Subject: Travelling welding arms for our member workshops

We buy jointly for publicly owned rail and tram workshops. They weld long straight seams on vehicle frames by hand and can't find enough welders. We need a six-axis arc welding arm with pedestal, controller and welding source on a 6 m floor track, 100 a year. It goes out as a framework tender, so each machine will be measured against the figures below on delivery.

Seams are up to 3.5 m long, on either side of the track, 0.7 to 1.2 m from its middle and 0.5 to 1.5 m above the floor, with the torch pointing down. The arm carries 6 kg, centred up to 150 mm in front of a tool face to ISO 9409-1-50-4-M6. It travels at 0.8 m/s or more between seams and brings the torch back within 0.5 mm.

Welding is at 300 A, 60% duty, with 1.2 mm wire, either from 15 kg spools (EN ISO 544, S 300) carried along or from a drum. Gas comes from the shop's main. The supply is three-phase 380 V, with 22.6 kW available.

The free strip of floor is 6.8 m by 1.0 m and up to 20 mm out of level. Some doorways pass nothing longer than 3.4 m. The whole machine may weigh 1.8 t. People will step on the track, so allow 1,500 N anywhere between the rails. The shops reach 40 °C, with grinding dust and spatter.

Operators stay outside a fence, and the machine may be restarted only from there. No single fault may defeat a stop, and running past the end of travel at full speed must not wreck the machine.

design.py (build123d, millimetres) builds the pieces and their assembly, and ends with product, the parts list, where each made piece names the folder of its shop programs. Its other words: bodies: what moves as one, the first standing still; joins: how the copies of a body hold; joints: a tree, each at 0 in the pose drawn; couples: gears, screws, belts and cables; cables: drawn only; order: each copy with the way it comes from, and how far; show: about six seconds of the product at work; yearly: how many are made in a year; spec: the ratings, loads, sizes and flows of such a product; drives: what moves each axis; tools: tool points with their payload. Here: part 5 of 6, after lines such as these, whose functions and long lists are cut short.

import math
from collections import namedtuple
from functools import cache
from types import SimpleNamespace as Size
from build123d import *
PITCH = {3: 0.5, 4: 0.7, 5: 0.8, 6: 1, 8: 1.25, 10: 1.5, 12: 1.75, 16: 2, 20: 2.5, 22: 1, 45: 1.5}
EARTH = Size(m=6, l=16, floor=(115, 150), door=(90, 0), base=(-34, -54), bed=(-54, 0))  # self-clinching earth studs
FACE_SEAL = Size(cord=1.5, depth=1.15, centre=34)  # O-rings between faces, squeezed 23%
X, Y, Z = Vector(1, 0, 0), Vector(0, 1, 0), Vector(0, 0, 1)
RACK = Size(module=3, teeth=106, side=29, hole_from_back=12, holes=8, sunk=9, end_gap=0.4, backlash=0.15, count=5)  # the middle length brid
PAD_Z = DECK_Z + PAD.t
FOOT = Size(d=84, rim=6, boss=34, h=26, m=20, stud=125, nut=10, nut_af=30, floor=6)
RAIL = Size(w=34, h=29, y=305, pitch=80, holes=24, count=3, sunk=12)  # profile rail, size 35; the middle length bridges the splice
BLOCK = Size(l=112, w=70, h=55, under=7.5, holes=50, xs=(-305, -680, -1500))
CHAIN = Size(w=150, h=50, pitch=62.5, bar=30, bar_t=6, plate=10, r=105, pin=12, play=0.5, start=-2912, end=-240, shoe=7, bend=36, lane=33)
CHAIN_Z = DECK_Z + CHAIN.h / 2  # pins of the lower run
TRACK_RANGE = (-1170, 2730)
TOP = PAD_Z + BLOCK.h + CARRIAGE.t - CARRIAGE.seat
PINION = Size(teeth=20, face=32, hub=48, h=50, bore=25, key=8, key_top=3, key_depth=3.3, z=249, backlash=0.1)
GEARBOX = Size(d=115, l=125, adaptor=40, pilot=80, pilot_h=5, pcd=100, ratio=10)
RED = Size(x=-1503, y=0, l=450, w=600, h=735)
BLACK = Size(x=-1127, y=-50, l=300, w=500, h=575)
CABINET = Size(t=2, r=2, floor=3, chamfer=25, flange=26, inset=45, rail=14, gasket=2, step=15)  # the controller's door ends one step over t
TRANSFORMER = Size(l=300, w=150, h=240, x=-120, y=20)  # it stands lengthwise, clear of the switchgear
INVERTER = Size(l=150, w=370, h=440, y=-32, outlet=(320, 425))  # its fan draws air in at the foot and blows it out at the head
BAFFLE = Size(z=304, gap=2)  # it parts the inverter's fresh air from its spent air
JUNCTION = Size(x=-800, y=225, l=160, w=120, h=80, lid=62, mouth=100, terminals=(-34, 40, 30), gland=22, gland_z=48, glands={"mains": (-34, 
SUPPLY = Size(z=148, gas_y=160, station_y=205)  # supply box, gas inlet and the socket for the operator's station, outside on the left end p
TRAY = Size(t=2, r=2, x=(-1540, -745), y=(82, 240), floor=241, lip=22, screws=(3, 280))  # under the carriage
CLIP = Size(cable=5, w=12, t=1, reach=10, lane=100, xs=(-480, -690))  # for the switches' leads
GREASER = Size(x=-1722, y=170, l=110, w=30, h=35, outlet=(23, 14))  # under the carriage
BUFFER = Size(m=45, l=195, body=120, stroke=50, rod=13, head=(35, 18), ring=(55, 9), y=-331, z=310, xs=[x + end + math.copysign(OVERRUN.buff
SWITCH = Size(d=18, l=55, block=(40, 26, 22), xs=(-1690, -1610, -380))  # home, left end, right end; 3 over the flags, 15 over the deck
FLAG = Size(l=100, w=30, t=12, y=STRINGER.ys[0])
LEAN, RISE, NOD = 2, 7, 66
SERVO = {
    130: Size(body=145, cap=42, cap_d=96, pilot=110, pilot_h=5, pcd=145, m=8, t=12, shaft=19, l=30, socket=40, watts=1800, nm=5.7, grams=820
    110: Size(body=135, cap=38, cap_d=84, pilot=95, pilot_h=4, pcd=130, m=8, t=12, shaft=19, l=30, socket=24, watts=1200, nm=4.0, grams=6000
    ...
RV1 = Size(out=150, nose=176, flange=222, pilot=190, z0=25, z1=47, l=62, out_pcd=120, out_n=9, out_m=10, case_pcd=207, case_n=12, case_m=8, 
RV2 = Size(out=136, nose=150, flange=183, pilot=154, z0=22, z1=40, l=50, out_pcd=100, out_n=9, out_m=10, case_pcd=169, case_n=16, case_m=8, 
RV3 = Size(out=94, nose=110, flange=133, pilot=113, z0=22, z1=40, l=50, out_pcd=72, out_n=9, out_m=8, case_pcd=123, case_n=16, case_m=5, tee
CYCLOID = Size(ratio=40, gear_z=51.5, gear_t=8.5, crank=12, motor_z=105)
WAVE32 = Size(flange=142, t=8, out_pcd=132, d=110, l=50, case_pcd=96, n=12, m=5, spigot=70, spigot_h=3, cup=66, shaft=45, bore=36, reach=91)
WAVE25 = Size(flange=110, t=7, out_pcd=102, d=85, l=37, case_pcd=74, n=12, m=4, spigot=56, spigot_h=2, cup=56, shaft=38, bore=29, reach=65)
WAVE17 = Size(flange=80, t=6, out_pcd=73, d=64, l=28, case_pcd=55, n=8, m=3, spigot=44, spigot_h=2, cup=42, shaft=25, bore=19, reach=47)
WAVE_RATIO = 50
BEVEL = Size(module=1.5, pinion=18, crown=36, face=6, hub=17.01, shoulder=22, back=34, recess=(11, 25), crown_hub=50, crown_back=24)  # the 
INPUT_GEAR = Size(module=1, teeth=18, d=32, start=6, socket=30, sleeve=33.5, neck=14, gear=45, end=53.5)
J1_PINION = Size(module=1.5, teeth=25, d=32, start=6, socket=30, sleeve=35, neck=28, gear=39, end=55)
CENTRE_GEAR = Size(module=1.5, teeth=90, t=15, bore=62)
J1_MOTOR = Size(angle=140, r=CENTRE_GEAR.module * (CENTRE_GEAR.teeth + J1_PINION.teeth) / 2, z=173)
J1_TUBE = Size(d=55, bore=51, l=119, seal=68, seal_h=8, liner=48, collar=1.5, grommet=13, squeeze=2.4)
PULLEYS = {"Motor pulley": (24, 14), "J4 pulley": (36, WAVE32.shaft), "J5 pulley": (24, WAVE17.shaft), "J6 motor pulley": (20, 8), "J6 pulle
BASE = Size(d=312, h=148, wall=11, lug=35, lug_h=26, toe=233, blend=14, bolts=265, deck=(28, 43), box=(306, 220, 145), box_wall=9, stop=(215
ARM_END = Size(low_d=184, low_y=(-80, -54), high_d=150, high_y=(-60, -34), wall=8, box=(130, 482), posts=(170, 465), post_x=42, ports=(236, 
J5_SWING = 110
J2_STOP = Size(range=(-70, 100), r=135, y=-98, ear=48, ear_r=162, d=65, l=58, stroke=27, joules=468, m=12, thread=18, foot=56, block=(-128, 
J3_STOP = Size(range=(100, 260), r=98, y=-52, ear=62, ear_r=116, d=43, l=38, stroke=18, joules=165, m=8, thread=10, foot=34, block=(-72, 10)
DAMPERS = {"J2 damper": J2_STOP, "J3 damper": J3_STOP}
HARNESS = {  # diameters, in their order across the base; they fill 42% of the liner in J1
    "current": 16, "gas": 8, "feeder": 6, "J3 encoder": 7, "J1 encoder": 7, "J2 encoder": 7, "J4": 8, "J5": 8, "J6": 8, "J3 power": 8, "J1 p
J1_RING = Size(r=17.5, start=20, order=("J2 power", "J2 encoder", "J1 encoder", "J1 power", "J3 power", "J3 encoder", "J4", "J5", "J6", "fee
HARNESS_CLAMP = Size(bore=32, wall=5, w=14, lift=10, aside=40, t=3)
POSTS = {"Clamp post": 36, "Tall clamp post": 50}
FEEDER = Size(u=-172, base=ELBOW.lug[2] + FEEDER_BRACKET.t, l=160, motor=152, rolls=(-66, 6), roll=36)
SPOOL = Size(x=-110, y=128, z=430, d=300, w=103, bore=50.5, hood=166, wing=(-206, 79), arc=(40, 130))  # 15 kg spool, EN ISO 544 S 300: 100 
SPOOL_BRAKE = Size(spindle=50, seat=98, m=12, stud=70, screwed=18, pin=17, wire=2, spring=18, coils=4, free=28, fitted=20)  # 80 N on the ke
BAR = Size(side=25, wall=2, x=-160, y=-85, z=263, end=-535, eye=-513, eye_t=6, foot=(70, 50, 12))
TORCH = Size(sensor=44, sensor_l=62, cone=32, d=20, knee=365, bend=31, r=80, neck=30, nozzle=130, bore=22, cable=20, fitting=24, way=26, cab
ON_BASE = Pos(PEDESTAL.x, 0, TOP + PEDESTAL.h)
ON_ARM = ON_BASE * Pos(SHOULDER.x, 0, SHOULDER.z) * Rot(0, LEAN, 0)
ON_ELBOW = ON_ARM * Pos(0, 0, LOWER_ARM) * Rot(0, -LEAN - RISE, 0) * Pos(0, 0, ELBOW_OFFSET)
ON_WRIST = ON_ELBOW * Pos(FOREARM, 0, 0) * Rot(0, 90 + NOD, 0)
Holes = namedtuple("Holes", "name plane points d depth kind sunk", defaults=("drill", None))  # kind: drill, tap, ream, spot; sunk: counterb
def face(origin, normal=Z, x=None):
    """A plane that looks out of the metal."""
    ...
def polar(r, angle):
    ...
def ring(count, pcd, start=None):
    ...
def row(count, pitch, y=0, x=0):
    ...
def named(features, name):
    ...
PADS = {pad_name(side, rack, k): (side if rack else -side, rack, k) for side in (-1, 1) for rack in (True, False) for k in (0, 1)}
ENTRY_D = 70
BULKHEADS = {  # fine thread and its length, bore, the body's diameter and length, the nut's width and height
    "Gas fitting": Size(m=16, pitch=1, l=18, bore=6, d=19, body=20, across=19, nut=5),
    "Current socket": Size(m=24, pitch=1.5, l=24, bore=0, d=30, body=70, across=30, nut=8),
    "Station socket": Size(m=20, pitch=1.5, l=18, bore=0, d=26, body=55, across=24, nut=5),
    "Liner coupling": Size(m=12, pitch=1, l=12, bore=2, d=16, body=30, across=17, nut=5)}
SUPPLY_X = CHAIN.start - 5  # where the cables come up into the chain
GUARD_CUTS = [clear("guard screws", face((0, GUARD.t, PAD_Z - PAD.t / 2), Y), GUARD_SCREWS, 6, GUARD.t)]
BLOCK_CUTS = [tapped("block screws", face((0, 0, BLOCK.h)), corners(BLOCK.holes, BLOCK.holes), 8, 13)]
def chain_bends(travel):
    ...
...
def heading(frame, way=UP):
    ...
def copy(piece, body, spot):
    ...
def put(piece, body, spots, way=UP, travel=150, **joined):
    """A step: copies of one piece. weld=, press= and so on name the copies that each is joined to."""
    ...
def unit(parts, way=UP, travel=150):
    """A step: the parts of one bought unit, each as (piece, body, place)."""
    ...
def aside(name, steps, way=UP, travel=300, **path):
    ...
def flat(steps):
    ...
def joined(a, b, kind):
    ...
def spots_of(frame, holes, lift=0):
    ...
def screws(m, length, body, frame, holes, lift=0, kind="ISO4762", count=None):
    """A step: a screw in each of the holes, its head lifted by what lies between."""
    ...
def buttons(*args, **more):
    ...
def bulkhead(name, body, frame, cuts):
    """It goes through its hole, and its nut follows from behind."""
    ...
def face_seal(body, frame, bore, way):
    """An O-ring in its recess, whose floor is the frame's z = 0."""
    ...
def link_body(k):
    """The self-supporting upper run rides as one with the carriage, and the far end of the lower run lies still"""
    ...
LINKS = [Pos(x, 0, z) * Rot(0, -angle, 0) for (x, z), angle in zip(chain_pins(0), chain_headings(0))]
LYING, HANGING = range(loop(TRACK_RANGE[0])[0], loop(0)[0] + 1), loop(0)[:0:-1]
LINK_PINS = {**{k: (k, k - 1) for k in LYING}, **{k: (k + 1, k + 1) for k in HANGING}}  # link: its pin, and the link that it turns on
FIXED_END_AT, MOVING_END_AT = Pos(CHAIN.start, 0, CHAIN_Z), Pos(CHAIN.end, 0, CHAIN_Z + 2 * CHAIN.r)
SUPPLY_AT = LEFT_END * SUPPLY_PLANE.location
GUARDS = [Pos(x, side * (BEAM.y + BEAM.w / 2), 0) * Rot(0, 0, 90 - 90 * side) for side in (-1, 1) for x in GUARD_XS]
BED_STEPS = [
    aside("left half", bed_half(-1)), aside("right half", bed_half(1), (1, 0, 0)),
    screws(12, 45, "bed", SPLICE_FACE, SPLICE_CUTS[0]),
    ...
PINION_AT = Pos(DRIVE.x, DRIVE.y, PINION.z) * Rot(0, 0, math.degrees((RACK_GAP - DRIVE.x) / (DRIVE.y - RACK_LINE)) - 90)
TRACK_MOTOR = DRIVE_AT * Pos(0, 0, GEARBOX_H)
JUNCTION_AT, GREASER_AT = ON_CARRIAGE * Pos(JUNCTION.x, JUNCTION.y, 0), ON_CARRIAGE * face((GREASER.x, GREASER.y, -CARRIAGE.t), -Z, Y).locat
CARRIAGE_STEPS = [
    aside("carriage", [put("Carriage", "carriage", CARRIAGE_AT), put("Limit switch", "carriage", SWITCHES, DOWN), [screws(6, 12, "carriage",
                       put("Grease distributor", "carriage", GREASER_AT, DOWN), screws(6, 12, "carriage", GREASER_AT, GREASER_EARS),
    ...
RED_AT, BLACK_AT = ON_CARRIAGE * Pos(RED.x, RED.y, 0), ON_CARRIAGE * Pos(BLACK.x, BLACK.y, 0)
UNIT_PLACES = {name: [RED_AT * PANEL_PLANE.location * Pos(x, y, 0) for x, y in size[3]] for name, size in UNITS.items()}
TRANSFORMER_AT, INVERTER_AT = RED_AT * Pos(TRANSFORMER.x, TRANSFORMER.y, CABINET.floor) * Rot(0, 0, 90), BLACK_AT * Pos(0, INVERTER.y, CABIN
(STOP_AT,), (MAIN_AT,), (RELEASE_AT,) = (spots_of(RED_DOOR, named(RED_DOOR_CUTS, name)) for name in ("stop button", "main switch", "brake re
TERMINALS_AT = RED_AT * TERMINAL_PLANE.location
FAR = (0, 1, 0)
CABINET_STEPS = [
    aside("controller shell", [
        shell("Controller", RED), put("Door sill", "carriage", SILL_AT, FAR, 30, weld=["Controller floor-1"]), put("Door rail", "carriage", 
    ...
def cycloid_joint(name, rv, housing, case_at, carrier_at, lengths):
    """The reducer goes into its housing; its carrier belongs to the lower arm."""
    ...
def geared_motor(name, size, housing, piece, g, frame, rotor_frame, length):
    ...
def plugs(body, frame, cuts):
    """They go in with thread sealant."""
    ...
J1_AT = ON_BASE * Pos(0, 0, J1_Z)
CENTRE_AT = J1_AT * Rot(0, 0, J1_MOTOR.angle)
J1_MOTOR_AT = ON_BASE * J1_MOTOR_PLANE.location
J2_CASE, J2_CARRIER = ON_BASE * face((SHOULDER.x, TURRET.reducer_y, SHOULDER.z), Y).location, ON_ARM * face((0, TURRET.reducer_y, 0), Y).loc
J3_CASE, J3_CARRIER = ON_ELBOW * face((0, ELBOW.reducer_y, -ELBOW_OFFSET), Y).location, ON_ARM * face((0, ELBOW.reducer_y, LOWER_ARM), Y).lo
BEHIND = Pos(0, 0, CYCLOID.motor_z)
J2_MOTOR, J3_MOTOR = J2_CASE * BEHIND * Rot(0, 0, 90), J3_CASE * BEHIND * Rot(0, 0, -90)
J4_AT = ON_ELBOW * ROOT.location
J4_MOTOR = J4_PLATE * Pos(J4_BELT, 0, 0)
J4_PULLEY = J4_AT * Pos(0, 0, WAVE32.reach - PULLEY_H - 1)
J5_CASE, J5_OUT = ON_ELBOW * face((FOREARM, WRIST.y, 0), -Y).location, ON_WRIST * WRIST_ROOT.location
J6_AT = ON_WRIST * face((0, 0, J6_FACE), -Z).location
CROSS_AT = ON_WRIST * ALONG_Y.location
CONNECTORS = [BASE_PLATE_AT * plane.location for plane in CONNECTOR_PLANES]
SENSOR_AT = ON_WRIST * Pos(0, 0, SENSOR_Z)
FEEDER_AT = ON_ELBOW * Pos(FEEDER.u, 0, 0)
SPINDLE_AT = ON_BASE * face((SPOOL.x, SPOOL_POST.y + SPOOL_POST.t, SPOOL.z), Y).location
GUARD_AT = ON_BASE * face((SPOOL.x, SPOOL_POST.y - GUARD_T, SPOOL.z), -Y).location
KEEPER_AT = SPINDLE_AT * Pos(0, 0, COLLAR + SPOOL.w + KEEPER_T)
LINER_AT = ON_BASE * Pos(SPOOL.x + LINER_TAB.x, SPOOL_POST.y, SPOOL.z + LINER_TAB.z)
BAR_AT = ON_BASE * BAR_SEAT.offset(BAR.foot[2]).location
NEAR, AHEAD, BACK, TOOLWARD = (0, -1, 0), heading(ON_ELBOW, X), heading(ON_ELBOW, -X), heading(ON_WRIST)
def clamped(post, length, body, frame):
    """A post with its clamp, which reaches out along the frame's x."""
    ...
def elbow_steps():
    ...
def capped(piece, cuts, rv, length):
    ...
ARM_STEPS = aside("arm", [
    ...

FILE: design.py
    put("J1 grommet", "turret", ON_BASE * Pos(0, 0, J1_GROMMET_Z), UP, 30, press=["Turret-1"]),
    geared_motor("J1", 110, "turret", "J1 pinion", J1_PINION, J1_MOTOR_AT, J1_MOTOR_AT * Rot(0, 0, 180 / J1_PINION.teeth), 25),
    clamped("Tall clamp post", 65, "turret", ON_BASE * TURRET_POST.location),
    {"put": [copy("Turret cover", "turret", ON_BASE)], "path": [[0, 0, 8], [0, -200, 0]]}, screws(5, 20, "turret", ON_BASE, TURRET_COVER_CUTS[0]),
    put("Cover bush", "turret", spots_of(ON_BASE, TURRET_COVER_CUTS[1]), NEAR, 20, press=["Turret cover-1"]),
    cycloid_joint("J2", RV2, "turret", J2_CASE, J2_CARRIER, 30),
    geared_motor("J2", 130, "turret", "Input gear", INPUT_GEAR, J2_MOTOR, J2_CARRIER * BEHIND, 25),
    plugs("turret", ON_BASE, TURRET_CUTS),
    aside("lower arm", [
        put("Lower arm", "lower arm", ON_ARM),
        [face_seal("lower arm", ON_ARM * named(cuts, "centre O-ring").plane.offset(-FACE_SEAL.depth).location, FACE_SEAL.centre, FAR) for cuts in (LOW_BOSS_CUTS, HIGH_BOSS_CUTS)],
        put("Arm bush", "lower arm", [ON_ARM * port.plane.location for port in LOWER_ARM_CUTS if port.name == "cable port"], FAR, 30, press=["Lower arm-1"])], NEAR, 150),
    capped("Shoulder cap", LOW_BOSS_CUTS, RV2, 30),
    [clamped("Clamp post", 50, "lower arm", ON_ARM * plane.location * Rot(0, 0, 180)) for plane in POST_PLANES],
    aside("upper arm", elbow_steps(), FAR, 150), capped("Elbow cap", HIGH_BOSS_CUTS, RV3, 30)], UP, 400) + [
    {"put": screws(16, 45, "carriage", ON_BASE, BASE_BOLTS._replace(points=row(2, BASE.bolts, side * BASE.bolts / 2)))["put"], "path": [[0, 0, 55], [0, side * 400, 0]]} for side in (-1, 1)]

WELDING_STEPS = [
    aside("feeder", [
        put("Feeder bracket", "elbow", ON_ELBOW),
        unit([("Feeder frame", "elbow", FEEDER_AT), ("Feeder motor", "elbow", FEEDER_AT * face((0, 22, 0), Y).location),
              *(("Feed roll", "elbow", FEEDER_AT * face((x, 8, z), -Y).location) for x, z in ROLL_SPOTS)], heading(ON_ELBOW)),
        [joined(part, "Feeder frame-1", "press") for part in ("Feeder motor-1", "Feed roll-1", "Feed roll-2", "Feed roll-3", "Feed roll-4")],
        screws(6, 12, "elbow", ON_ELBOW, FEEDER_BRACKET_CUTS[1])], heading(ON_ELBOW)),
    screws(6, 16, "elbow", ON_ELBOW, FEEDER_BRACKET_CUTS[0]), clamped("Tall clamp post", 65, "elbow", ON_ELBOW * ELBOW_POST.location),
    put("Dowel 6x14", "flange", spots_of(ON_WRIST, TOOL_CUTS[2], -7), TOOLWARD, 20, press=["Tool flange-1"]),
    put("Torch bracket", "flange", ON_WRIST, TOOLWARD), screws(6, 16, "flange", ON_WRIST, BRACKET_CUTS[0]),
    aside("torch", [
        put("Torch holder", "flange", SENSOR_AT), put("Dowel 6x14", "flange", spots_of(SENSOR_AT, HOLDER_CUTS[3], -7), heading(ON_WRIST, X), 20, press=["Torch holder-1"]),
        unit([("Collision sensor", "flange", SENSOR_AT), ("Torch neck", "flange", SENSOR_AT), ("Gas nozzle", "flange", SENSOR_AT * NOZZLE_PLANE.location)], TOOLWARD),
        screws(4, 30, "flange", SENSOR_AT, HOLDER_CUTS[0])], path=[heading(ON_WRIST, X * -10), heading(ON_WRIST, Z * 200)]),
    screws(6, 20, "flange", ON_WRIST, BRACKET_CUTS[3]),
    aside("conduit support", [
        put("Bar foot", "turret", BAR_AT),
        put("Bar post", "turret", ON_BASE * face((BAR.x, BAR.y, BAR.z - BAR_RISE), Y, Z).location, weld=["Bar foot-1"]),
        put("Conduit bar", "turret", ON_BASE * face((BAR.end, BAR.y, BAR.z), -Y).location, (-1, 0, 0), weld=["Bar post-1"]),
        put("Conduit eye", "turret", ON_BASE * face((BAR.eye, BAR.y, BAR.z + BAR.side / 2), X).location, weld=["Conduit bar-1"])]),
    screws(8, 25, "turret", BAR_AT, BAR_FOOT_CUTS[0]),
    aside("spool holder", [
        put("Spool guard", "turret", GUARD_AT), put("Spool hood", "turret", GUARD_AT * Pos(0, 0, -GUARD_T - HOOD_W) * Rot(0, 0, SPOOL.arc[0]), FAR, weld=["Spool guard-1"]),
        put("Liner tab", "turret", LINER_AT, FAR, weld=["Spool guard-1"]), bulkhead("Liner coupling", "turret", LINER_AT, LINER_TAB_CUTS),
        put("Spool post", "turret", ON_BASE, FAR), put("Spool spindle", "turret", SPINDLE_AT, FAR), screws(8, 25, "turret", GUARD_AT, SPOOL_GUARD_CUTS[0])], path=[[0, 0, 10], [0, 250, 0]]),
    screws(8, 20, "turret", ON_BASE, SPOOL_POST_CUTS[0]),
    put("Dowel 6x20", "turret", spots_of(SPINDLE_AT, SPINDLE_CUTS[2], -9), FAR, 30, press=["Spool spindle-1"]),
    put("Brake stud", "turret", SPINDLE_AT * Pos(0, 0, SPINDLE_L + SPOOL_BRAKE.stud - SPOOL_BRAKE.screwed), FAR, 40),
    put("Wire spool", "turret", SPINDLE_AT * Pos(0, 0, COLLAR), FAR),
    put("Spool keeper", "turret", KEEPER_AT, FAR), put("Brake spring", "turret", KEEPER_AT, FAR, 60), put("Wing nut", "turret", KEEPER_AT * Pos(0, 0, SPOOL_BRAKE.fitted), FAR, 40)]
GUARD_STEPS = [[put("Guard", "bed", spot, heading(spot, Y), 80), buttons(6, 12, "bed", spot, GUARD_CUTS[0])] for spot in GUARDS]
ORDER = flat([BED_STEPS, CARRIAGE_STEPS, CABINET_STEPS, ARM_STEPS, WELDING_STEPS, GUARD_STEPS])


# ================================================================ pieces
ORANGE, BLACK_PAINT, RED_PAINT, PALE = "#d9731c paint", "#2c2d2f paint", "#c8202f paint", "#d8d8d6 paint"
FEEDER_NAME, TORCH_NAME = "four-roll wire feeder 24 V 80 W with insulated drive and gas valve", f"robot MIG/MAG torch, 300 A at 60% in mixed gas, with collision sensor, insulating flange and a {TORCH.cable} mm torsion cable with a {TORCH.fitting} mm rear fitting"
S235, DC01, A356, ALU = "mild steel S235", "steel DC01", "aluminium A356", "aluminium 6061-T6"


def threads(features):
    found = []
    for holes in features:
        if isinstance(holes, Holes) and holes.kind == "tap":
            for x, y in holes.points:
                ends = [[round(v, 3) for v in holes.plane.from_local_coords((x, y, z))] for z in (0, -holes.depth)]
                found.append({"male": False, "d": holes.d, "pitch": PITCH[holes.d], "from": ends[0], "to": ends[1]})
    return found


def stud(m, z0, z1, male=True, pitch=None):
    return {"male": male, "d": m, "pitch": pitch or PITCH[m], "from": [0, 0, z0], "to": [0, 0, z1]}


def made(material, finish, *names):
    return {name: {"folder": name.lower().replace(" ", "_"), "material": material, "finish": finish} for name in names}


def bought(name, material="steel C45", **parts):
    """The parts of one unit, each as (finish, grams[, threads])."""
    return {part.replace("_", " "): {"bought": name, "material": material, "finish": p[0], "grams": p[1], **({"threads": p[2]} if p[2:] else {})} for part, p in parts.items()}


def servo_pieces(size):
    s, m = SERVO[size], f"Motor_{size}_"
    shares = {"stator": (BLACK_PAINT, 0.58), "rotor": ("steel", 0.22), "brake": (BLACK_PAINT, 0.14), "encoder": ("black plastic", 0.04), "socket": ("nickel" if size == 130 else "black plastic", s.socket ** 2 / 16 / s.grams)}
    return bought(f"AC servo motor, {size} flange, {s.watts} W, {s.nm} N m at 3000 rpm, {6000 if size <= 80 else 4500} rpm at most, ordered with a short keyed shaft {s.shaft} x {s.l}, oil-tight, with 24 V brake, its varistor, and 17-bit multi-turn absolute encoder",
                  **{m + part: (finish, round(s.grams * share), *[threads(shaft_cuts(size))] * (part == "rotor" and size >= 80)) for part, (finish, share) in shares.items()})


def cycloid_pieces(name, rv, rating, case, carrier, **more):
    return bought(f"two-stage cycloidal reducer with main bearing, {rating}", **{
        name + "_case": ("blackened steel", case), name + "_carrier": ("steel", carrier, threads([output_cuts(rv)])), **more}) | {
        f"{name} {part}": {"bought": f"two-stage cycloidal reducer with main bearing, {rating}", "material": "rubber NBR", "finish": finish, "grams": grams} for part, finish, grams in (("seal", "#6b3226 rubber", 30), ("O-ring", "black rubber", 2))}


def wave_pieces(size, w, rating, grams):
    return bought(f"hollow-shaft strain wave reducer, size {size}, 50:1, {rating}, with crossed roller bearing and seals", **{
        f"Wave_{size}_case": ("steel", round(grams * 0.5), threads([wave_case_cuts(w)])), f"Wave_{size}_output": ("steel", round(grams * 0.32)), f"Wave_{size}_generator": ("steel", round(grams * 0.18))})


def bulkhead_pieces(piece, name, finish, grams):
    b, part = BULKHEADS[piece], piece.replace(" ", "_")
    return (bought(name, "brass C360", **{part: (finish, grams, [stud(b.m, 0, -b.l, True, b.pitch)])})
            | bought(f"lock nut M{b.m} x {b.pitch}", "brass C360", **{part + "_nut": ("nickel", round((1.1 * b.across ** 2 - b.m ** 2) * b.nut / 150), [stud(b.m, 0, b.nut, False, b.pitch)])}))


PIECES = {
    **made(S235, ORANGE, "Beam", "Cross member", "Stringer", "Deck ledge", *PADS, "Splice plate", "Foot plate", "End plate", "Left end plate", "Deck", "Anchor deck", "Switch flag", "Buffer block", "Striker", "Carriage", "Drive plate", "Pinion guard", "Jack block",
           "Pedestal foot", "Pedestal column", "Pedestal top", "Gusset", "Chain bracket", "Bar foot", "Bar post", "Conduit bar", "Conduit eye", *POSTS),
    **made(DC01, ORANGE, "Guard", "Cable tray", "Shoulder cap", "Elbow cap"),
    **made(DC01, RED_PAINT, "Controller front", "Controller side", "Controller roof", "Controller floor", "Controller door", "Door rail", "Door sill"), **made(S235, RED_PAINT, "Panel boss"),
    **made(DC01, BLACK_PAINT, "Welder front", "Welder side", "Welder roof", "Welder floor", "Welder door", "Baffle", "Door shelf"), **made(S235, BLACK_PAINT, "Connector plate"),
    **made(DC01, PALE, "Spool guard", "Spool hood", "Liner tab", "Spool keeper"), **made("spring steel", "steel", "Brake spring"), **made(S235, PALE, "Spool post", "Feeder bracket"),
    **made(S235, "zinc steel", "Foot pad", "Mounting panel", "Terminal panel", "Motor plate 60", "Motor plate 40"),
    **made("cast iron", BLACK_PAINT, "Base"), **made("ductile iron", ORANGE, "Turret", "Lower arm"), **made(A356, ORANGE, "Elbow", "Forearm", "Belt cover", "Wrist", "Wrist cap"),
    **made("aluminium 5052-H32", ORANGE, "Elbow plate", "Elbow lid", "Motor lid"), **made("PA12", ORANGE, "Turret cover"),
    **made("steel C45", "blackened steel", "Rack"), **made("steel C45", "steel", "J1 cable tube"), **made("structural steel S355", "steel", "J1 stop pin"), **made("stainless steel 304", "stainless steel", "Tool flange", "J4 cable tube", "J6 cable tube"),
    **made("alloy steel 42CrMo4", "steel", "Cross shaft"), **made("case-hardening steel 16MnCr5", "steel", "Track pinion", "Input gear", "J1 pinion", "Centre gear"),
    **made(ALU, "aluminium", *PULLEYS, "Torch bracket", "Torch holder", "Spool spindle"),
    **made("FR4", "green", "Stop board", "Battery board"),
    **{name: {"bought": f"{kind} M{m}x{length}", "finish": "blackened steel"} for name, (kind, m, length) in SCREWS.items()},
    "Foot stud": {"bought": f"ROD M{FOOT.m}x{FOOT.stud}", "finish": "zinc steel"}, "Foot nut": {"bought": f"ISO4035 M{FOOT.m}", "finish": "zinc steel"}, "Splice nut": {"bought": "ISO4032 M12"}, "Lock nut": {"bought": "ISO4032 M8"}, "Nut M6": {"bought": "ISO4032 M6"},
    "Brake stud": {"bought": f"ROD M{SPOOL_BRAKE.m}x{SPOOL_BRAKE.stud}", "finish": "zinc steel"}, "Wing nut": {"bought": f"DIN315 M{SPOOL_BRAKE.m}", "finish": "zinc steel"},
    "Washer": {"bought": "ISO7089 M10"}, "Washer M4": {"bought": "ISO7089 M4"}, "Clinch nut": {"bought": "CLINCH M4"}, "Earth stud": {"bought": f"STUD M{EARTH.m}x{EARTH.l}"},
    **{f"O-ring {bore}": {"bought": f"ORING {bore}x{FACE_SEAL.cord}", "material": "rubber NBR"} for bore in FACE_SEALS},
    "Grease plug": {"bought": "ISO4026 M8x8"}, **{f"Dowel {size}": {"bought": f"ISO2338 {size}"} for size in ("12x30", "10x30", "8x20", "6x20", "6x14")},
    **{f"Bearing {name} {part}": {"bought": f"BEARING {name}"} for name in ("6003", "6800") for part in ("inner", "outer")},
    **bought("profile rail guide, size 35", "bearing steel 100Cr6", Rail=("#55575a steel", 12100), Runner_block=("steel", 1450, threads(BLOCK_CUTS))),
    **bought("safety shock absorber M45 x 1.5, 50 mm stroke, 1360 J", Buffer=("blackened steel", 1080, [stud(BUFFER.m, 0, BUFFER.body)]), Buffer_ram=("steel", 225)),
    **bought("lock ring M45 x 1.5", Buffer_ring=("blackened steel", 55, [stud(BUFFER.m, 0, BUFFER.ring[1], False)])),
    **bought("cable clip for 5 mm, one screw", "galvanised steel DX51D", Lead_clip=("zinc steel", 3)),
    **bulkhead_pieces("Gas fitting", "bulkhead coupling for gas hose, M16 x 1", "nickel", 45),
    **bulkhead_pieces("Station socket", "keyed M23 socket, 12 poles, with the plug of the 10 m lead to the operator's station outside the fence (reset, override, stop)", "nickel", 120),
    **bulkhead_pieces("Current socket", "insulated welding current socket 35-70, 400 A, with its plug for 70 mm2", "black rubber", 260),
    **bulkhead_pieces("Liner coupling", "insulated bulkhead coupling for a wire liner, M12 x 1", "brass", 35),
    **bought("drag chain 35 x 130, pitch 62.5, radius 105, with end brackets and strain relief", "PA6-GF30", Chain_link=("black plastic", 135), Fixed_end=("black plastic", 90), Moving_end=("black plastic", 80)),
    **bought("planetary gearbox, size 120, 10:1, 95 N m, with long keyed shaft, reinforced bearings and clamping hub", Gearbox_case=(BLACK_PAINT, 4300, threads(GEARBOX_CUTS)), Gearbox_adaptor=("aluminium", 1300, threads(ADAPTOR_CUTS)), Gearbox_output=("steel", 1700), Gearbox_input=("steel", 600, threads(CLAMP_CUTS))),
    **{k: v for size in SERVO for k, v in servo_pieces(size).items()},
    **cycloid_pieces("J1", RV1, "hollow, 32.54:1, 490 N m", 6200, 7200, J1_input_shaft=("steel", 700, threads(HUB_CUTS))),
    **cycloid_pieces("J2", RV2, "121:1, 600 N m", 1900, 5550, J2_crank=("steel", 150)),
    **cycloid_pieces("J3", RV3, "101:1, 245 N m", 1600, 2000, J3_crank=("steel", 110)),
    **wave_pieces(32, WAVE32, "76 N m", 2500), **wave_pieces(25, WAVE25, "39 N m", 1440), **wave_pieces(17, WAVE17, "21 N m", 680),
    **bought("spiral bevel reducer set, module 1.5, 18:36, lapped as a pair", Bevel_pinion=("steel", 40), Bevel_crown=("steel", 100, threads(CROWN_CUTS))),
    **bought("toothed belt HTD 340-5M-9", "rubber", J4_belt=("black rubber", 12)), **bought("toothed belt HTD 800-5M-9", "rubber", J5_belt=("black rubber", 28)), **bought("toothed belt HTD 950-5M-9", "rubber", J6_belt=("black rubber", 33)),
    **{name: {"bought": f"cable bush for a {d} mm hole", "material": "rubber EPDM", "finish": "black rubber"} for name, (d, _) in BUSHES.items()},
    **{name: {"bought": f"split cable grommet with strain relief, {len(cables)} ways, for a {ENTRY_D} mm hole", "material": "rubber EPDM", "finish": "black rubber"} for name, cables in GROMMETS.items()},
    **bought("parallel key DIN 6885 A 3 x 3 x 8", Shaft_key=("steel", 0.5)),
    **{name: {"bought": f"profile damper {s.d} x {s.l} with its M{s.m} screw, {s.stroke} mm stroke, {s.joules} J as an emergency stop", "material": "TPE", "finish": "black rubber", "grams": round(s.d * s.d * s.l / 1400),
              "threads": [stud(s.m, 0, -s.thread)]} for name, s in DAMPERS.items()},
    **bought("rubber-lined cable clamp for 32 mm, one M6 screw", "galvanised steel DX51D", Harness_clamp=("black rubber", 30)),

    **bought(f"split cable clamp block, {len(HARNESS)} ways, with rubber lining and two M5 inserts", "PA6", Strain_relief=("black plastic", 70, threads(STRAIN_RELIEF_CUTS))),
    **bought(f"split sealing insert with strain relief, {len(HARNESS)} ways, for a {J1_TUBE.d + 2} mm hole", "rubber NBR", J1_grommet=("black rubber", 35)),
    **bought(f"flanged liner tube {J1_TUBE.liner} x {J1_TUBE.bore}, {J1_TUBE.l} long", "PTFE", J1_liner=("white plastic", 60)),
    **bought("rotary shaft seal 55 x 68 x 8", "rubber NBR", Shaft_seal=("black rubber", 20)), **bought("rotary shaft seal 28 x 35 x 4", "rubber FKM", Wrist_seal=("black rubber", 2)),
    **bought("flared insulating bush 26 x 35", "PTFE", Cable_mouth=("white plastic", 3)),
    **bought("hexagon spacer M3 x 8, male and female", "brass C360", Board_spacer=("brass", 2, [stud(3, 0, -3), stud(3, STOP_BOARD.lift, 1.5, False)])),
    **bought("inductive safety switch M18, 24 V, 5 mm, two outputs, PL d, in its clamping block", "PBT-GF30", Limit_switch=("black plastic", 90)),
    **bought("junction box 160 x 120 x 80, IP65, with gaskets, three cable glands, shrouded terminals and an insulated M10 stud, 300 A, for the welding return", "aluminium A380", Junction_box=("grey paint", 1300)),
    **bought("progressive grease distributor, six outlets, with nipple", Grease_distributor=("zinc steel", 700)),
    **bought("servo drive 230 V 12 A, 36 A peak, with quick stop and safe torque off", "PC-ABS V0", Large_drive=("dark grey plastic", 1800)),
    **bought("servo drive 230 V 5 A, 15 A peak, with quick stop and safe torque off", "PC-ABS V0", Small_drive=("dark grey plastic", 950)),
    **bought("robot motion controller 24 V 30 W, eight axes, 24 inputs and outputs", ALU, Motion_controller=("aluminium", 1400)),
    **bought("power supply, three-phase 340 to 575 V to 24 V 20 A, with input fuse and current limit", ALU, Power_supply=("aluminium", 1200)),
    **bought("safety controller 24 V, PL e, twenty inputs, two instant and two delayed safety outputs, with monitored reset and feedback loop", "PA6 V0", Safety_controller=("yellow plastic", 280)),
    **bought("contactor, three poles, 50 A AC-1, 24 V coil, with mirror contact", "PA6-GF30 V0", Contactor=("light grey plastic", 560)),
    **{name: {"bought": f"circuit breaker, three poles, {rating}", "material": "PA6 V0", "finish": "light grey plastic", "grams": 360}
       for name, rating in (("Robot breaker", "for transformers, set to 7.6 A"), ("Drive breaker", "C13"), ("Welder breaker", "C32"), ("Control breaker", "C4"))},
    **bought("terminal strip on a 35 mm rail, three tiers, 105 across, 140 ways, 63 A on its mains terminals, with earth terminals", "PA6 V0", Terminal_strip=("light grey plastic", 1500)),
    **bought("three-phase mains filter 400 V 16 A", Mains_filter=("zinc steel", 1300)),
    **bought("braking resistor 40 ohm 300 W with thermal switch", ALU, Braking_resistor=("aluminium", 650)),
    **bought("isolating transformer, three-phase 380 V to 220 V, 5 kVA, with thermal switch", "electrical steel M400-50A", Transformer=("dark grey paint", 42000)),
    **bought("MIG/MAG inverter module 380 V, 350 A at 60%, with fan, thermostat and a 24 V outlet", Inverter=("zinc steel", 36000)),
    **bought("fan 200 x 51, 24 V 35 W, 790 m3/h in free air, 190 Pa", "PBT-GF30 V0", Fan=("black plastic", 1000, threads(FAN_CUTS))),
    **bought("filter cover 250 x 250, with G3 mat, IP54", "PC-ABS V0", Air_filter=("black plastic", 300)),
    **bought("self-adhesive door gasket, 3 mm closed-cell EPDM foam", "foam", Door_gasket=("black rubber", 20)),
    **bought("corner hinge 45 x 45 x 50", "stainless steel 304", Door_hinge=("stainless steel", 85)),
    **bought("push button, 22 mm, two make contacts", "PA6", Push_button=("blue plastic", 15, [stud(22, 0, 9, False)]), Push_contacts=("black plastic", 50, [stud(22, 8, -CABINET.t)])),
    **bought("emergency stop button, 22 mm, two break contacts", "PA6", Stop_button=("red plastic", 25, [stud(22, 0, 9, False)]), Stop_contacts=("black plastic", 55, [stud(22, 8, -CABINET.t)])),
    **bought("main switch, three poles, 63 A, 22 mm", "PA6", Main_switch=("black plastic", 30, [stud(22, 0, 9, False)]), Main_contacts=("black plastic", 120, [stud(22, 8, -CABINET.t)])),
    **bought("heavy-duty connector, size 16B, with a coded crimp insert (power and brakes: 6 x 40 A and 36 x 10 A; encoders and feeder: 72 x 10 A) and its hood, 57 wide over its two levers", "aluminium A380", Base_connector=("dark grey paint", 450)),
    **bought(FEEDER_NAME, "aluminium A380", Feeder_frame=("#dcdcda paint", 2000, threads(FEEDER_CUTS))), **bought(FEEDER_NAME, Feeder_motor=("#e8e8e6 paint", 2300), Feed_roll=("#77787a steel", 110)),
    **bought(TORCH_NAME, ALU, Collision_sensor=("aluminium", 450, threads(SENSOR_CUTS))), **bought(TORCH_NAME, "copper", Torch_neck=("black rubber", 380), Gas_nozzle=("nickel", 170)),
    **bought("spool S 300 with 15 kg of 1.2 mm welding wire", "PS", Wire_spool=("white plastic", 15700)),
}

# ================================================================ joints
TRACK_PITCH_R = PINION.teeth * RACK.module / 2


def hinge(name, on, frame, limits=None, moves=None):
    return {"name": name, "type": "hinge", "on": on, "moves": moves or name, "at": point(frame, 0, 0, 0), "axis": heading(frame), **({"range": list(limits)} if limits else {})}


def couple(follows, drive, ratio, a, b, **more):
    return {"follows": follows, "drive": drive, **({"ratio": ratio} if ratio else {}), "between": [a, b], **more}


JOINTS = [
    {"name": "track", "type": "slide", "on": "bed", "moves": "carriage", "at": [BLOCK.xs[1], -RAIL.y, PAD_Z + RAIL.h / 2], "axis": [1, 0, 0], "range": list(TRACK_RANGE)},
    hinge("J1", "carriage", J1_AT, (-165, 165), "turret"),
    hinge("J2", "turret", J2_CASE, [end - LEAN for end in J2_STOP.range], "lower arm"),
    hinge("J3", "lower arm", J3_CARRIER, [end - 180 + LEAN + RISE for end in J3_STOP.range], "elbow"),
    hinge("J4", "elbow", J4_AT, (-150, 150), "forearm"),
    hinge("J5", "forearm", J5_CASE, (NOD - J5_SWING, NOD + J5_SWING), "wrist"),
    hinge("J6", "wrist", J6_AT, (-360, 360), "flange"),
    hinge("pinion", "carriage", PINION_AT), hinge("track rotor", "carriage", TRACK_MOTOR),
    hinge("J1 input", "turret", CENTRE_AT), hinge("J1 rotor", "turret", J1_MOTOR_AT),
    *(hinge(f"{j} crank {k + 1}", "lower arm", spot) for j in ("J2", "J3") for k, spot in enumerate(PLACES[f"{j} crank"])),
    hinge("J2 rotor", "lower arm", J2_MOTOR), hinge("J3 rotor", "lower arm", J3_MOTOR),  # they run in their motors, and are counted from the carriers whose gears they drive
    hinge("J4 input", "elbow", J4_PULLEY), hinge("J4 rotor", "elbow", J4_MOTOR),
    hinge("J5 input", "forearm", PLACES["J5 pulley"][0]), hinge("J5 rotor", "forearm", PLACES["Motor pulley"][0]),
    hinge("J6 input", "wrist", J6_AT), hinge("cross shaft", "wrist", CROSS_AT), hinge("J6 rotor", "forearm", PLACES["J6 motor pulley"][0]),
    *({**hinge(link_body(k), link_body(other), LINKS[pin] * Rot(90 * (k - other), 0, 0), (-chain_bends(0)[pin], CHAIN.bend - chain_bends(0)[pin])), "limp": True} for k, (pin, other) in LINK_PINS.items())]
COUPLES = [
    couple("pinion", "track", -math.degrees(1 / TRACK_PITCH_R), "Track pinion-1", "Rack-2"),  # it runs on over all five racks
    couple("track rotor", "pinion", GEARBOX.ratio, "Gearbox input-1", "Gearbox output-1", unit=True),
    couple("J1 input", "J1", RV1.ratio, "J1 input shaft-1", "J1 carrier-1", unit=True),
    couple("J1 rotor", "J1 input", -CENTRE_GEAR.teeth / J1_PINION.teeth, "J1 pinion-1", "Centre gear-1"),
    *(couple(f"{j} crank {k}", j, sign * CYCLOID.ratio, f"{j} crank-{k}", f"{j} {part}-1", unit=True) for j, sign, part in (("J2", -1, "carrier"), ("J3", 1, "case")) for k in (1, 2, 3)),
    couple("J2 rotor", "J2 crank 1", -RV2.teeth / INPUT_GEAR.teeth, "Input gear-1", "J2 crank-1"),
    couple("J3 rotor", "J3 crank 1", -RV3.teeth / INPUT_GEAR.teeth, "Input gear-2", "J3 crank-1"),
    couple("J4 input", "J4", -WAVE_RATIO, "Wave 32 generator-1", "Wave 32 output-1", unit=True),
    couple("J4 rotor", "J4 input", None, "Motor pulley-2", "J4 pulley-1", belt="J4 belt-1"),
    couple("J5 input", "J5", -WAVE_RATIO, "Wave 17 generator-1", "Wave 17 output-1", unit=True),
    couple("J5 rotor", "J5 input", None, "Motor pulley-1", "J5 pulley-1", belt="J5 belt-1"),
    couple("J6 input", "J6", -WAVE_RATIO, "Wave 25 generator-1", "Wave 25 output-1", unit=True),
    couple("cross shaft", "J6 input", BEVEL.crown / BEVEL.pinion, "Bevel pinion-1", "Bevel crown-1", unit=True),  # a bought pair of spiral bevel gears, drawn without teeth
    couple("J6 rotor", "cross shaft", None, "J6 motor pulley-1", "J6 pulley-1", belt="J6 belt-1")]  # J5 turns this train too, and the controller makes up for it


def drive(joint, size, k, rated, peak, speed, **more):
    return {"joint": joint, "by": [f"Motor {size} stator-{k}", f"Motor {size} rotor-{k}"], "rated": rated, "peak": peak, "speed": speed, "brake": True, **more}


DRIVES = [  # motor torque x ratio x efficiency (gears 0.85, cycloidal 0.8, strain wave 0.7), within the reducers' ratings
    drive("track", 130, 1, 1600, 4500, 940), drive("J1", 110, 1, 370, 1100, 163), drive("J2", 130, 2, 550, 1500, 180), drive("J3", 80, 1, 190, 570, 205),
    drive("J4", 60, 2, 33, 98, 430), drive("J5", 60, 1, 21, 44, 430), drive("J6", 40, 1, 16, 44, 398, **{"with": "J5"})]


# ================================================================ cables
# Supply rails
#   380 V three-phase, 35 A: a lockable isolator outside the fence, supply box, chain, junction box, terminals, main switch; from there by a C4 breaker to the power supply, and through both contactors in series to
#     a C32 breaker and the welder (27 A), and to the robot's breaker (7.6 A), the filter and the transformer.
#   Earth: a core of each mains cable, to the terminals; wires from there to a stud on the bed, on each cabinet and door, and on the arm's base. The cabinets' screws earth the carriage.
#   220 V three-phase, 13 A: transformer, a C13 breaker, the seven drives; the braking resistor is on their common link.
#   24 V, 20 A: three-phase power supply, ahead of the contactors; it feeds the motion and safety controllers (1.5 A), the drives' logic (2.8 A), the stop board (5 A) and the controller's fan (1.5 A).
#   3.6 V: the battery board in the base, through the encoder connector to the six encoders of the arm.
#   Welding current, 300 A at 60% (the torch's limit; the inverter could give 350 A), in 70 mm2: welder, its own socket in the base, feeder, torch cable; the return lead comes back through the chain.
# Loads and sensors
#   Track, J1 and J2 motors (peak 27, 18 and 27 A): a large drive each; a power and brake lead of 1.5 mm2 and an encoder lead.
#   J3 motor (peak 13 A): a small drive; a power and brake lead and an encoder lead. J4, J5, J6 motors (peak 5, 5 and 3 A): a small drive and one hybrid lead each.
#   The operator's station stands outside the fence with the isolator and the pendant, and is left out like them. It holds the only reset, the override and a stop button;
#     its lead goes from the socket on the left end plate through the chain to the terminals and the safety controller. Nothing on the carriage can start the machine.
#   Both stop buttons, pendant and fence line, both overtravel switches: two channels each, on inputs of their own of the safety controller, which stays off until the station's reset is pressed and let go.
#   A stop is of category 1 (SS1). The two instant outputs cut arc, wire and gas by the welder's enable line, and give every drive its quick stop: it halts its axis under power within 0.25 s,
#     and holds it while its brake closes (0.05 s, over the brake's varistor). After 0.6 s each of the two delayed outputs drops one safe-torque-off input of every drive, one contactor and one relay of
#     the stop board; their break contacts are the feedback loop.
#   Override at the station: while it is held, the overtravel switches are muted and the track jogs slowly back.
#   The seven brakes: their drives' brake outputs, fed through both relays of the stop board. The release button on the door bridges the relays, and the pendant then opens one brake at a time.
#   Home switch, collision sensor, the safety controller's state, the thermal switches of transformer and resistor (either stops the drives and drops the contactors): inputs of the motion controller.
#   The sensor's lead runs in the torch cable. Feeder motor and gas valve: the welder, by the feeder lead. The welder's fan: its 24 V outlet.
# Gas goes by hose from its inlet to the feeder's valve and on in the torch cable, grease by six rigid steel pipes to the runner blocks; hoses and pipes stand among the cables
RUBBER, HOSE, POWER, SIGNAL, EARTH_WIRE = "black rubber", "#23324a rubber", "#1d1d1f rubber", "#34363a rubber", "#8fb32e rubber"


def on(body, frame, *points):
    return [(body, (frame * Pos(*p)).position) for p in points]


def laid(corners_, r):
    """(body, point, direction) along a line of (body, point), its corners rounded."""
    spots = [p for _, p in corners_]
    ways = [(b - a).normalized() for a, b in zip(spots, spots[1:])]
    run = [(*corners_[0], ways[0])]
    for k, (body, p) in enumerate(corners_[1:-1]):
        cut = max(r * math.tan(math.radians(ways[k].get_angle(ways[k + 1])) / 2), 2)
        cut = min(cut, (p - run[-1][1]).length - 1, (spots[k + 2] - p).length * (0.6 if k + 3 < len(spots) else 0.95))
        run += [(body, p - ways[k] * cut, ways[k]), (body, p + ways[k + 1] * cut, ways[k + 1])]
    return run + [(*corners_[-1], ways[-1])]


def beside(run, side):
    """A strand that keeps its place in a bundle."""
    strand = []
    for (body, p, way), (_, _, before) in zip(run, run[:1] + run):
        side -= (before + way) * (side.dot(way) / (1 + before.dot(way)))
        strand.append((body, p + side, way))
    return strand


def cable(d, finish, *legs, head=()):
    """It follows head, a run that is already laid, and then the corners of the legs."""
    points = [p for leg in legs for p in leg]
    if head and points:
        body, p, way = head[-1]
        points = [(body, p), (body, p + way * 3.2 * d), *points]
    run = [*head[:-1], *laid(points, 3.2 * d)] if points else head
    return {"d": d, "finish": finish, "through": [[body, [round(v, 2) for v in p], [round(v, 4) for v in way]] for body, p, way in run]}


def plug(body, size, k, socket, way):
    """The last two corners of a lead that comes along way into the side of a motor's angled plug."""
    h = SERVO[size].socket
    end = (PLACES[f"Motor {size} socket"][k * len(socket_spots(size)) + socket] * Pos(0, 0, 0.72 * h)).position
    return [(body, end - Vector(way) * reach) for reach in (h + 28, min(h * 0.55 + 2, 14) - 1)]


def riding(*points):
    return on("carriage", Location(), *points)


def chain_cable(d, finish, y, source, ends, outward=0):
    """From the end plate up through the deck, along its lane of the chain, and on from the moving end."""
    links = [(link_body(k), (spot * Pos(CHAIN.pitch / 2, y, -outward)).position, Vector(heading(spot, X))) for k, spot in enumerate(LINKS) if LYING[0] - 1 <= k <= HANGING[0] + 1]
    rise = laid(source + on("bed", Pos(SUPPLY_X - 6 + outward, y, CHAIN_Z - outward), (0, 0, 0), (150, 0, 0)), min(3.1 * d, 55))
    return cable(d, finish, head=rise + links + laid(on("carriage", MOVING_END_AT, (10, y, outward)) + ends, 3.2 * d))


def boxed_cable(name, finish):
    """From the terminals of the supply box, round the pedestal, to those of the junction box."""
    (x, _, d), across = GROMMETS["Box bush"][name], JUNCTION.glands[name][0]
    y, z = CHAIN.lane - x, TOP + JUNCTION.gland_z
    turn, behind = y - 332, y + 216
    return chain_cable(d, finish, y, on("bed", SUPPLY_AT, (x, 0, JUNCTION.terminals[2])) + on("bed", Location(), (SUPPLY_X - 6, y, SUPPLY.z)),
                       riding((turn, y, MOVING_END_AT.position.Z), (turn, behind, z), (-540, behind, z)) + on("carriage", JUNCTION_AT, (160, across, JUNCTION.gland_z), (JUNCTION.terminals[1], across, JUNCTION.gland_z)))


def under(start, end, y, d):
    """Down through one hole of the carriage, along the tray's floor and up through another."""
    step, z = math.copysign(125, end[0] - start[0]), TRAY.floor + TRAY.t + d / 2
    return riding((*start, TOP + JUNCTION.terminals[2]), (*start, z), (start[0] + step, y, z), (end[0] - step, y, z), (*end, z))


RED_IN, BLACK_IN, RISE_IN, BOX_IN = ({name: point(PLACES[piece][-1], x, y, 0)[:2] for name, (x, y, _) in cables.items()} for piece, cables in GROMMETS.items())


def front(name, k=0, down=0, across=0, lift=200):
    """A corner before a unit of the controller, and the point on its face."""
    return on("carriage", UNIT_PLACES[name][k], (down, across, lift), (down, across, UNITS[name][2] - SOCKET))


MAINS_TIER, MOTOR_TIER, SIGNAL_TIER = range(len(TERMINALS.tiers))


def terminal(tier, up, side=-1):
    """A corner beside the terminal strip, and a wire's entry. The cabinet's own wires come from the panel's side, the cables from the door's."""
    across, top = TERMINALS.tiers[tier]
    return on("carriage", TERMINALS_AT, *((up, side * y, top - TERMINALS.entry) for y in (TERMINALS.tiers[0][0] / 2 + (75 if side > 0 else 45), across / 2)))


def to_terminal(spot, tier, up):
    ends = terminal(tier, up, 1)
    return riding((*spot, ends[0][1].Z)) + ends


def to_welder(spot, x):
    """The inverter's sockets lie under the baffle."""
    face_y, z = BLACK.y + INVERTER.y + INVERTER.w / 2, TOP + BAFFLE.z - 60
    return riding((*spot, TOP + 100), (BLACK.x + x, face_y + 62, z), (BLACK.x + x, face_y, z))


def on_board(x, y):
    return on("carriage", RED_AT * STOP_BOARD_PLANE.location, (x, y, 200), (x, y, STOP_BOARD.lift + STOP_BOARD.t))


def behind_door(frame, x=0):
    """From a switch's contacts past the hinge, so that the door can swing."""
    return on("carriage", frame, (x, 0, -50), (x, 0, -110)) + riding((RED.x - RED.l / 2 + 60 + x, RED.w / 2 - 110, frame.position.Z))


def to_door(up):
    """From the strip toward the door's hinge."""
    ends = terminal(MAINS_TIER, up)
    return riding((RED.x, *tuple(ends[0][1])[1:])) + ends


def on_transformer(x):
    return on("carriage", TRANSFORMER_AT, (x, 0, 300), (x, 0, TRANSFORMER.h))


def wire(d, finish, start, end):
    return cable(d, finish, start[::-1], end)


def hood(k, spot):
    """From the hole in the carriage up into the hood of a base connector."""
    return riding((*spot, TOP + 150)) + on("carriage", CONNECTORS[k], (-130, 0, 37), (3 - CONNECTOR.l / 2, 0, 37))


def at_bulkhead(name, body, k, reach, inside=False):
    """A corner before a bulkhead fitting, and its mouth."""
    mouth, way = (-BULKHEADS[name].l, -1) if inside else (BULKHEADS[name].body, 1)
    return on(body, PLACES[name][k], (0, 0, mouth + way * reach), (0, 0, mouth))


def switch_lead(k, x):
    """Through its clips and in at an end of the tray."""
    z, mouth, lane, hole = TRAY_TOP - CLIP.cable / 2, TRAY.x[x > TRAY.x[0]], CLIP.lane + 8 * (2 - k), RED_IN[f"switch {k}"]
    low = TRAY.floor + TRAY.t + CLIP.cable / 2 + 22  # on top of the other cables
    way_in = [(mouth + 30, lane, z), (mouth - 70, lane, low), (hole[0] + 125, lane, low)] if x > mouth else [(mouth - 30, lane, z - 25)]
    return cable(CLIP.cable, SIGNAL, riding((x, FLAG.y + SWITCH.block[1] / 2, z), (x, lane, z), *way_in, (*hole, low)), to_terminal(hole, SIGNAL_TIER, 7 * k))


DRIVE_FRONTS = [(name, k) for name in ("Large drive", "Small drive") for k in range(len(UNITS[name][3]))]
SAFETY = "Safety controller"
CABINET_CABLES = [
    cable(12, POWER, behind_door(MAIN_AT, 7), to_door(160)), cable(12, POWER, behind_door(MAIN_AT, -7), to_door(144)),
    wire(5, POWER, terminal(MAINS_TIER, 130), front("Control breaker", 0, 28)), wire(5, POWER, front("Control breaker", 0, -28), front("Power supply", 0, 45)),
    wire(12, POWER, terminal(MAINS_TIER, -150), front("Contactor", 0, -25)), wire(12, POWER, front("Contactor", 0, 28, 0, 150), front("Contactor", 1, -35, 0, 150)), wire(12, POWER, front("Contactor", 1, 28, 0, 230), terminal(MAINS_TIER, -170)),
    wire(10, POWER, terminal(MAINS_TIER, -110), front("Welder breaker", 0, -28)), wire(10, POWER, front("Welder breaker", 0, 28, 0, 230), terminal(MAINS_TIER, -125)),
    wire(8, POWER, terminal(MAINS_TIER, -90), front("Robot breaker", 0, -28)), wire(8, POWER, front("Robot breaker", 0, 28, 0, 115), front("Mains filter", 0, 50, 0, 115)),
    wire(8, POWER, front("Mains filter", 0, -50, 0, 115), front("Mains filter", 0, -140, 0, 115)[:1] + on_transformer(-100)), wire(8, POWER, on_transformer(-60), front("Drive breaker", 0, 28)),
    wire(8, POWER, front("Drive breaker", 0, -28, 0, 230), terminal(MAINS_TIER, 100)),
    *(wire(7, POWER, front(name, k, 50 - 35 * j, 0, 215 + 10 * j), terminal(MOTOR_TIER, 22 * n + 10 * j)) for n, (name, k) in enumerate(DRIVE_FRONTS) for j in (0, 1)),
    *(wire(4, SIGNAL, front(*a, -60, 6, 205), front(*b, -60, -6, 205)) for a, b in zip([("Motion controller", 0)] + DRIVE_FRONTS, DRIVE_FRONTS)),  # the bus
    *(wire(4, SIGNAL, front(*a, -30, 6, 205), front(*b, -30, -6, 205)) for a, b in zip([(SAFETY, 0)] + DRIVE_FRONTS, DRIVE_FRONTS)),  # 24 V for the logic, the quick stop, and both torque-off channels
    wire(5, POWER, front("Braking resistor", 0, -70, 0, 110), front("Braking resistor", 0, -150, 0, 110)[:1] + terminal(MAINS_TIER, -40)), wire(4, SIGNAL, on_transformer(-20), terminal(SIGNAL_TIER, -70)),  # with the thermal switches
    *(wire(5, POWER, front("Power supply", 0, -45, across), end) for across, end in ((-20, front("Motion controller", 0, -40, 60)), (0, front(SAFETY, 0, -30, -8)), (20, on_board(-62, 27)))),
    wire(6, SIGNAL, terminal(SIGNAL_TIER, -32), front(SAFETY, 0, -15)), wire(4, SIGNAL, front(SAFETY, 0, 0), front("Motion controller", 0, 45, 60)),
    wire(6, SIGNAL, terminal(SIGNAL_TIER, -20), front(SAFETY, 0, 15)), wire(4, SIGNAL, front(SAFETY, 0, 15, 12), terminal(SIGNAL_TIER, -9)),  # from the operator's station; the welder's enable line
    cable(4, SIGNAL, behind_door(STOP_AT), front(SAFETY, 0, 15, -12)), cable(4, SIGNAL, behind_door(RELEASE_AT), on_board(62, 27)),
    *(cable(4, SIGNAL, a[::-1], b) for k, y in enumerate((5, -17)) for a, b in ((front(SAFETY, 0, 30, 12 * k - 12), on_board(-62, y + 3)), (on_board(-62, y - 3), front("Contactor", k, 0, 12)))),  # the delayed outputs
    wire(4, SIGNAL, front(SAFETY, 0, 30, 12), on_board(62, -15)), wire(4, SIGNAL, on_board(62, -20), front("Contactor", 0, 10, -12)),  # the feedback loop
    wire(4, SIGNAL, front("Contactor", 0, -10, -12), front("Contactor", 1, 10, -12)), wire(4, SIGNAL, front("Contactor", 1, -10, -12), front(SAFETY, 0, 38)),
    wire(6, POWER, on_board(62, 10), terminal(MOTOR_TIER, -30)), wire(6, SIGNAL, front("Motion controller", 0, 45, -60), terminal(SIGNAL_TIER, 30)),
    *(cable(2, POWER, on("carriage", PLACES["Fan"][0], (dx, 0, -FAN.t), (dx, 0, -FAN.t - 40), (dx, -220, -FAN.t - 40)), front("Power supply", 0, -35, dx - 8)) for dx in (-1.5, 1.5)),
    *(cable(2, POWER, on("carriage", PLACES["Fan"][1], (dx, 0, -FAN.t), (dx, 0, -FAN.t - 22), (dx, -80, -FAN.t - 22)), on("carriage", INVERTER_AT, *((dx, INVERTER.w / 2 - 33, INVERTER.h + z) for z in (50, 0)))) for dx in (-1.5, 1.5))]
GAS_LANE, STATION_D = CHAIN.lane + 26.5, GROMMETS["Harness grommet"]["station"][2]
OVER_BOX = TOP + JUNCTION.h + 10
CARRIAGE_CABLES = [
    boxed_cable("mains", POWER), boxed_cable("return", RUBBER), boxed_cable("safety", SIGNAL),
    chain_cable(HARNESS["gas"], HOSE, GAS_LANE, at_bulkhead("Gas fitting", "bed", 0, 30, True)[::-1] + on("bed", Location(), (SUPPLY_X - 6, GAS_LANE, SUPPLY.z + 25)),
                riding((-295, GAS_LANE, MOVING_END_AT.position.Z), (-295, 250, 395), (-600, 250, 395), (-770, 150, 500), (-790, 40, 640), (-865, -44, 760)) + at_bulkhead("Gas fitting", "carriage", 1, 55)),
    chain_cable(STATION_D, SIGNAL, GAS_LANE, at_bulkhead("Station socket", "bed", 0, 60, True)[::-1] + on("bed", Location(), (SUPPLY_X - 6 + STATION_D, GAS_LANE, SUPPLY.z + 25)),
                riding((-295, GAS_LANE, MOVING_END_AT.position.Z + STATION_D), (-295, 264, OVER_BOX), (RISE_IN["station"][0], 264, OVER_BOX), (*RISE_IN["station"], OVER_BOX))
                + under(RISE_IN["station"], RED_IN["station"], 177, STATION_D)[1:] + to_terminal(RED_IN["station"], SIGNAL_TIER, -20), STATION_D),
    cable(18, POWER, under(BOX_IN["mains"], RED_IN["mains"], 224, 18), to_terminal(RED_IN["mains"], MAINS_TIER, -150)),
    cable(9, SIGNAL, under(BOX_IN["safety"], RED_IN["safety"], 206, 9), to_terminal(RED_IN["safety"], SIGNAL_TIER, -32)),
    cable(16, RUBBER, under(BOX_IN["return"], BLACK_IN["return"], 190, 16), to_welder(BLACK_IN["return"], 0)),
    *(cable(d, finish, to_terminal(RED_IN[name], *way)[::-1], under(RED_IN[name], BLACK_IN[name], y, d)[1:], to_welder(BLACK_IN[name], x))
      for name, d, finish, way, y, x in (("welder", 14, POWER, (MAINS_TIER, -125), 165, -45), ("welder signal", 6, SIGNAL, (SIGNAL_TIER, -9), 148, -22))),
    *(cable(d, finish, to_terminal(RED_IN[name], MOTOR_TIER, up)[::-1], under(RED_IN[name], RISE_IN[name], y, d)[1:], hood(k, RISE_IN[name]))
      for k, (name, d, finish, up, y) in enumerate((("arm power", 20, POWER, -100, 125), ("arm encoders", 12, SIGNAL, -60, 108)))),
    cable(16, RUBBER, to_welder(BLACK_IN["current"], 40)[::-1], under(BLACK_IN["current"], RISE_IN["current"], 146, 16)[1:], riding((*RISE_IN["current"], TOP + 150), (-920, -76, 720)), at_bulkhead("Current socket", "carriage", 0, 60)),
    *(cable(d, finish, to_terminal(RED_IN[name], MOTOR_TIER, up)[::-1], under(RED_IN[name], RISE_IN[name], y, d)[1:], riding((*RISE_IN[name], TOP + 150), (-715, -20, TOP + 290)), plug("carriage", 130, 0, socket, -Y))
      for socket, (name, d, finish, up, y) in enumerate((("track power", 10, POWER, -78, 90), ("track encoder", 7, SIGNAL, -46, 98)))),
    *(switch_lead(k, x) for k, x in enumerate(SWITCH.xs))]


def grease_line(k, x, side, lane):
    """From an outlet to the end cap of a runner block: along the far side of the tray, or across behind it."""
    (_, start), = on("carriage", GREASER_AT, (row(6, 10)[k][0], *GREASER.outlet))
    z, cap = TRAY_TOP - 8, x + math.copysign(BLOCK.l / 2 - 8, x - TRAY.x[0] - BLOCK.l)
    way = [(start.X + 40, start.Y, start.Z), (start.X + 130 - 8 * k, lane, z), (cap, lane, z)] if lane else [(start.X + 40, start.Y, start.Z), (cap, start.Y, z)]
    return cable(4, "zinc steel", riding(tuple(start), *way, (cap, side * (RAIL.y - BLOCK.w / 2 + 1), z)))


def earth(piece, body="carriage", lift=45):
    """The last two corners of a wire to the piece's earth stud."""
    return on(body, STUDS[piece], (0, 0, EARTH.l + lift), (0, 0, EARTH.l))


GREASE_LINES = [grease_line(k, BLOCK.xs[n], side, lane) for k, (n, side, lane) in enumerate(((2, -1, 0), (2, 1, 0), (1, -1, 245), (0, -1, 249.5), (0, 1, 254), (1, 1, 258.5)))]
EARTH_WIRES = [
    cable(5, EARTH_WIRE, to_terminal(tuple(STUDS["Controller floor"].position)[:2], MAINS_TIER, -172)[::-1], earth("Controller floor")),
    cable(4, EARTH_WIRE, to_door(120)[::-1], earth("Controller door", lift=160)),
    cable(5, EARTH_WIRE, to_welder(tuple(STUDS["Welder floor"].position)[:2], 60)[::-1], earth("Welder floor")),
    cable(4, EARTH_WIRE, on("carriage", INVERTER_AT, (60, INVERTER.w / 2, 200), (60, INVERTER.w / 2 + 35, 200)), earth("Welder door")),
    cable(4, EARTH_WIRE, on("carriage", CONNECTORS[0], (38, -6, -14), (38, -6, -61)), earth("Connector plate")),
    cable(5, EARTH_WIRE, on("bed", SUPPLY_AT, (JUNCTION.terminals[0], 0, 50)), earth("Left end plate", "bed", 42))]

# The arm's harness: the welding cable with eleven leads, from the base plate through the strain relief, a loop in the pedestal and J1 to the grommet in the turret.
# Seven of the leads go on round the welding cable, through the turret's cover and the lower arm; four clamps hold them, and they hang slack over J2 and J3.
BUNDLE, BEND = HARNESS_CLAMP.bore - HARNESS["gas"], 3 * HARNESS["current"]
LOW_CLAMP, HIGH_CLAMP, ELBOW_CLAMP = (
    tuple((link.inverse() * spot * Pos(HARNESS_CLAMP.aside, 0, HARNESS_CLAMP.lift)).position) for link, spot in zip((ON_ARM, ON_ARM, ON_ELBOW), PLACES["Harness clamp"][1:]))


def along(clamp, x=0, z=0):
    return clamp[0] + x, clamp[1], clamp[2] + z

TRUNK = laid(
    on("turret", ON_BASE, (0, 0, J1_GROMMET_Z), (0, 0, HARNESS_Z), (*HARNESS_OUT, HARNESS_Z), (-45, HARNESS_OUT[1], 335), (-70, 40, 420), (-70, 60, 660))
    + on("lower arm", ON_ARM, along(LOW_CLAMP, -110, -52), along(LOW_CLAMP, 0, -52), along(LOW_CLAMP, 0, 35), (0, -133, ARM_END.ports[0] + 17), (0, -133, ARM_END.ports[1] - 17), along(HIGH_CLAMP, 0, -35), along(HIGH_CLAMP, 0, 53), (-170, 20, 497))
    + on("elbow", ON_ELBOW, along(ELBOW_CLAMP, -170), along(ELBOW_CLAMP, 15)), BEND)
THROUGH_J4 = lambda y, z: on("elbow", ON_ELBOW, (45, 55, -75), (70, y, z), (150, y, z)) + on("forearm", ON_ELBOW, (290, y, z))
FEEDER_FRONT = lambda y, z: on("elbow", ON_ELBOW, (50, y, z), (FEEDER.u + FEEDER.l / 2, y, z))
LEADS = {  # finish, and the corners after J1's grommet or after the trunk
    "current": (RUBBER, FEEDER_FRONT(-12, -60)),
    "J1 power": (POWER, plug("turret", 110, 0, 0, Z)[1:]),
    "J1 encoder": (SIGNAL, on("turret", ON_BASE, (8, 50, 265)) + plug("turret", 110, 0, 1, Vector(*polar(1, J1_MOTOR.angle + 90)))),
    "J2 power": (POWER, on("turret", ON_BASE, (24, 22, 265), (30, 72, 325), (75, 105, 346)) + plug("turret", 130, 1, 0, X)),
    "J2 encoder": (SIGNAL, on("turret", ON_BASE, (12, 16, 280), (28, 66, 350), (70, 105, 362)) + plug("turret", 130, 1, 1, X)),
    "J3 power": (POWER, on("elbow", ON_ELBOW, (50, 125, -143)) + plug("elbow", 80, 0, 0, Vector(BACK))), "J3 encoder": (SIGNAL, on("elbow", ON_ELBOW, (45, 165, -140)) + plug("elbow", 80, 0, 1, Vector(BACK))),
    "J4": (POWER, on("elbow", ON_ELBOW, (30, 98, -95), (-15, 122, -50)) + plug("elbow", 60, 1, 0, Vector(AHEAD))),
    "J5": (POWER, THROUGH_J4(9.5, 4.5) + on("forearm", ON_ELBOW, (375, 30, 55), (420, 74, 72)) + plug("forearm", 60, 0, 0, -Y)),
    "J6": (POWER, THROUGH_J4(9.5, -4.5) + on("forearm", ON_ELBOW, (375, 25, 40), (405, 55, 55)) + plug("forearm", 40, 0, 0, -Y)),
    "feeder": (SIGNAL, on("elbow", ON_ELBOW, (50, 70, -105)) + FEEDER_FRONT(2, -46)), "gas": (HOSE, on("elbow", ON_ELBOW, (58, 62, -105)) + FEEDER_FRONT(-26, -48))}
TRUNK_LEADS = [name for name in J1_RING.order if name[:2] not in ("J1", "J2")]
SIDES = {"current": (0, 0)} | dict(zip(TRUNK_LEADS, ring(len(TRUNK_LEADS), BUNDLE, 115)))


def lead_start(name):
    """Behind its own fitting, or behind the connector for motors or for encoders."""
    if name in ("current", "gas"):
        return at_bulkhead(*(("Current socket", "carriage", 0) if name == "current" else ("Gas fitting", "carriage", 1)), 20, True)[::-1]
    plate_, lane = CONNECTORS[LEADS[name][0] == SIGNAL], LANES[name]
    height = min(abs(lane - plate_.position.Y), 60) - 34
    return on("carriage", plate_, (height, 0, -14), (height, 0, -42))
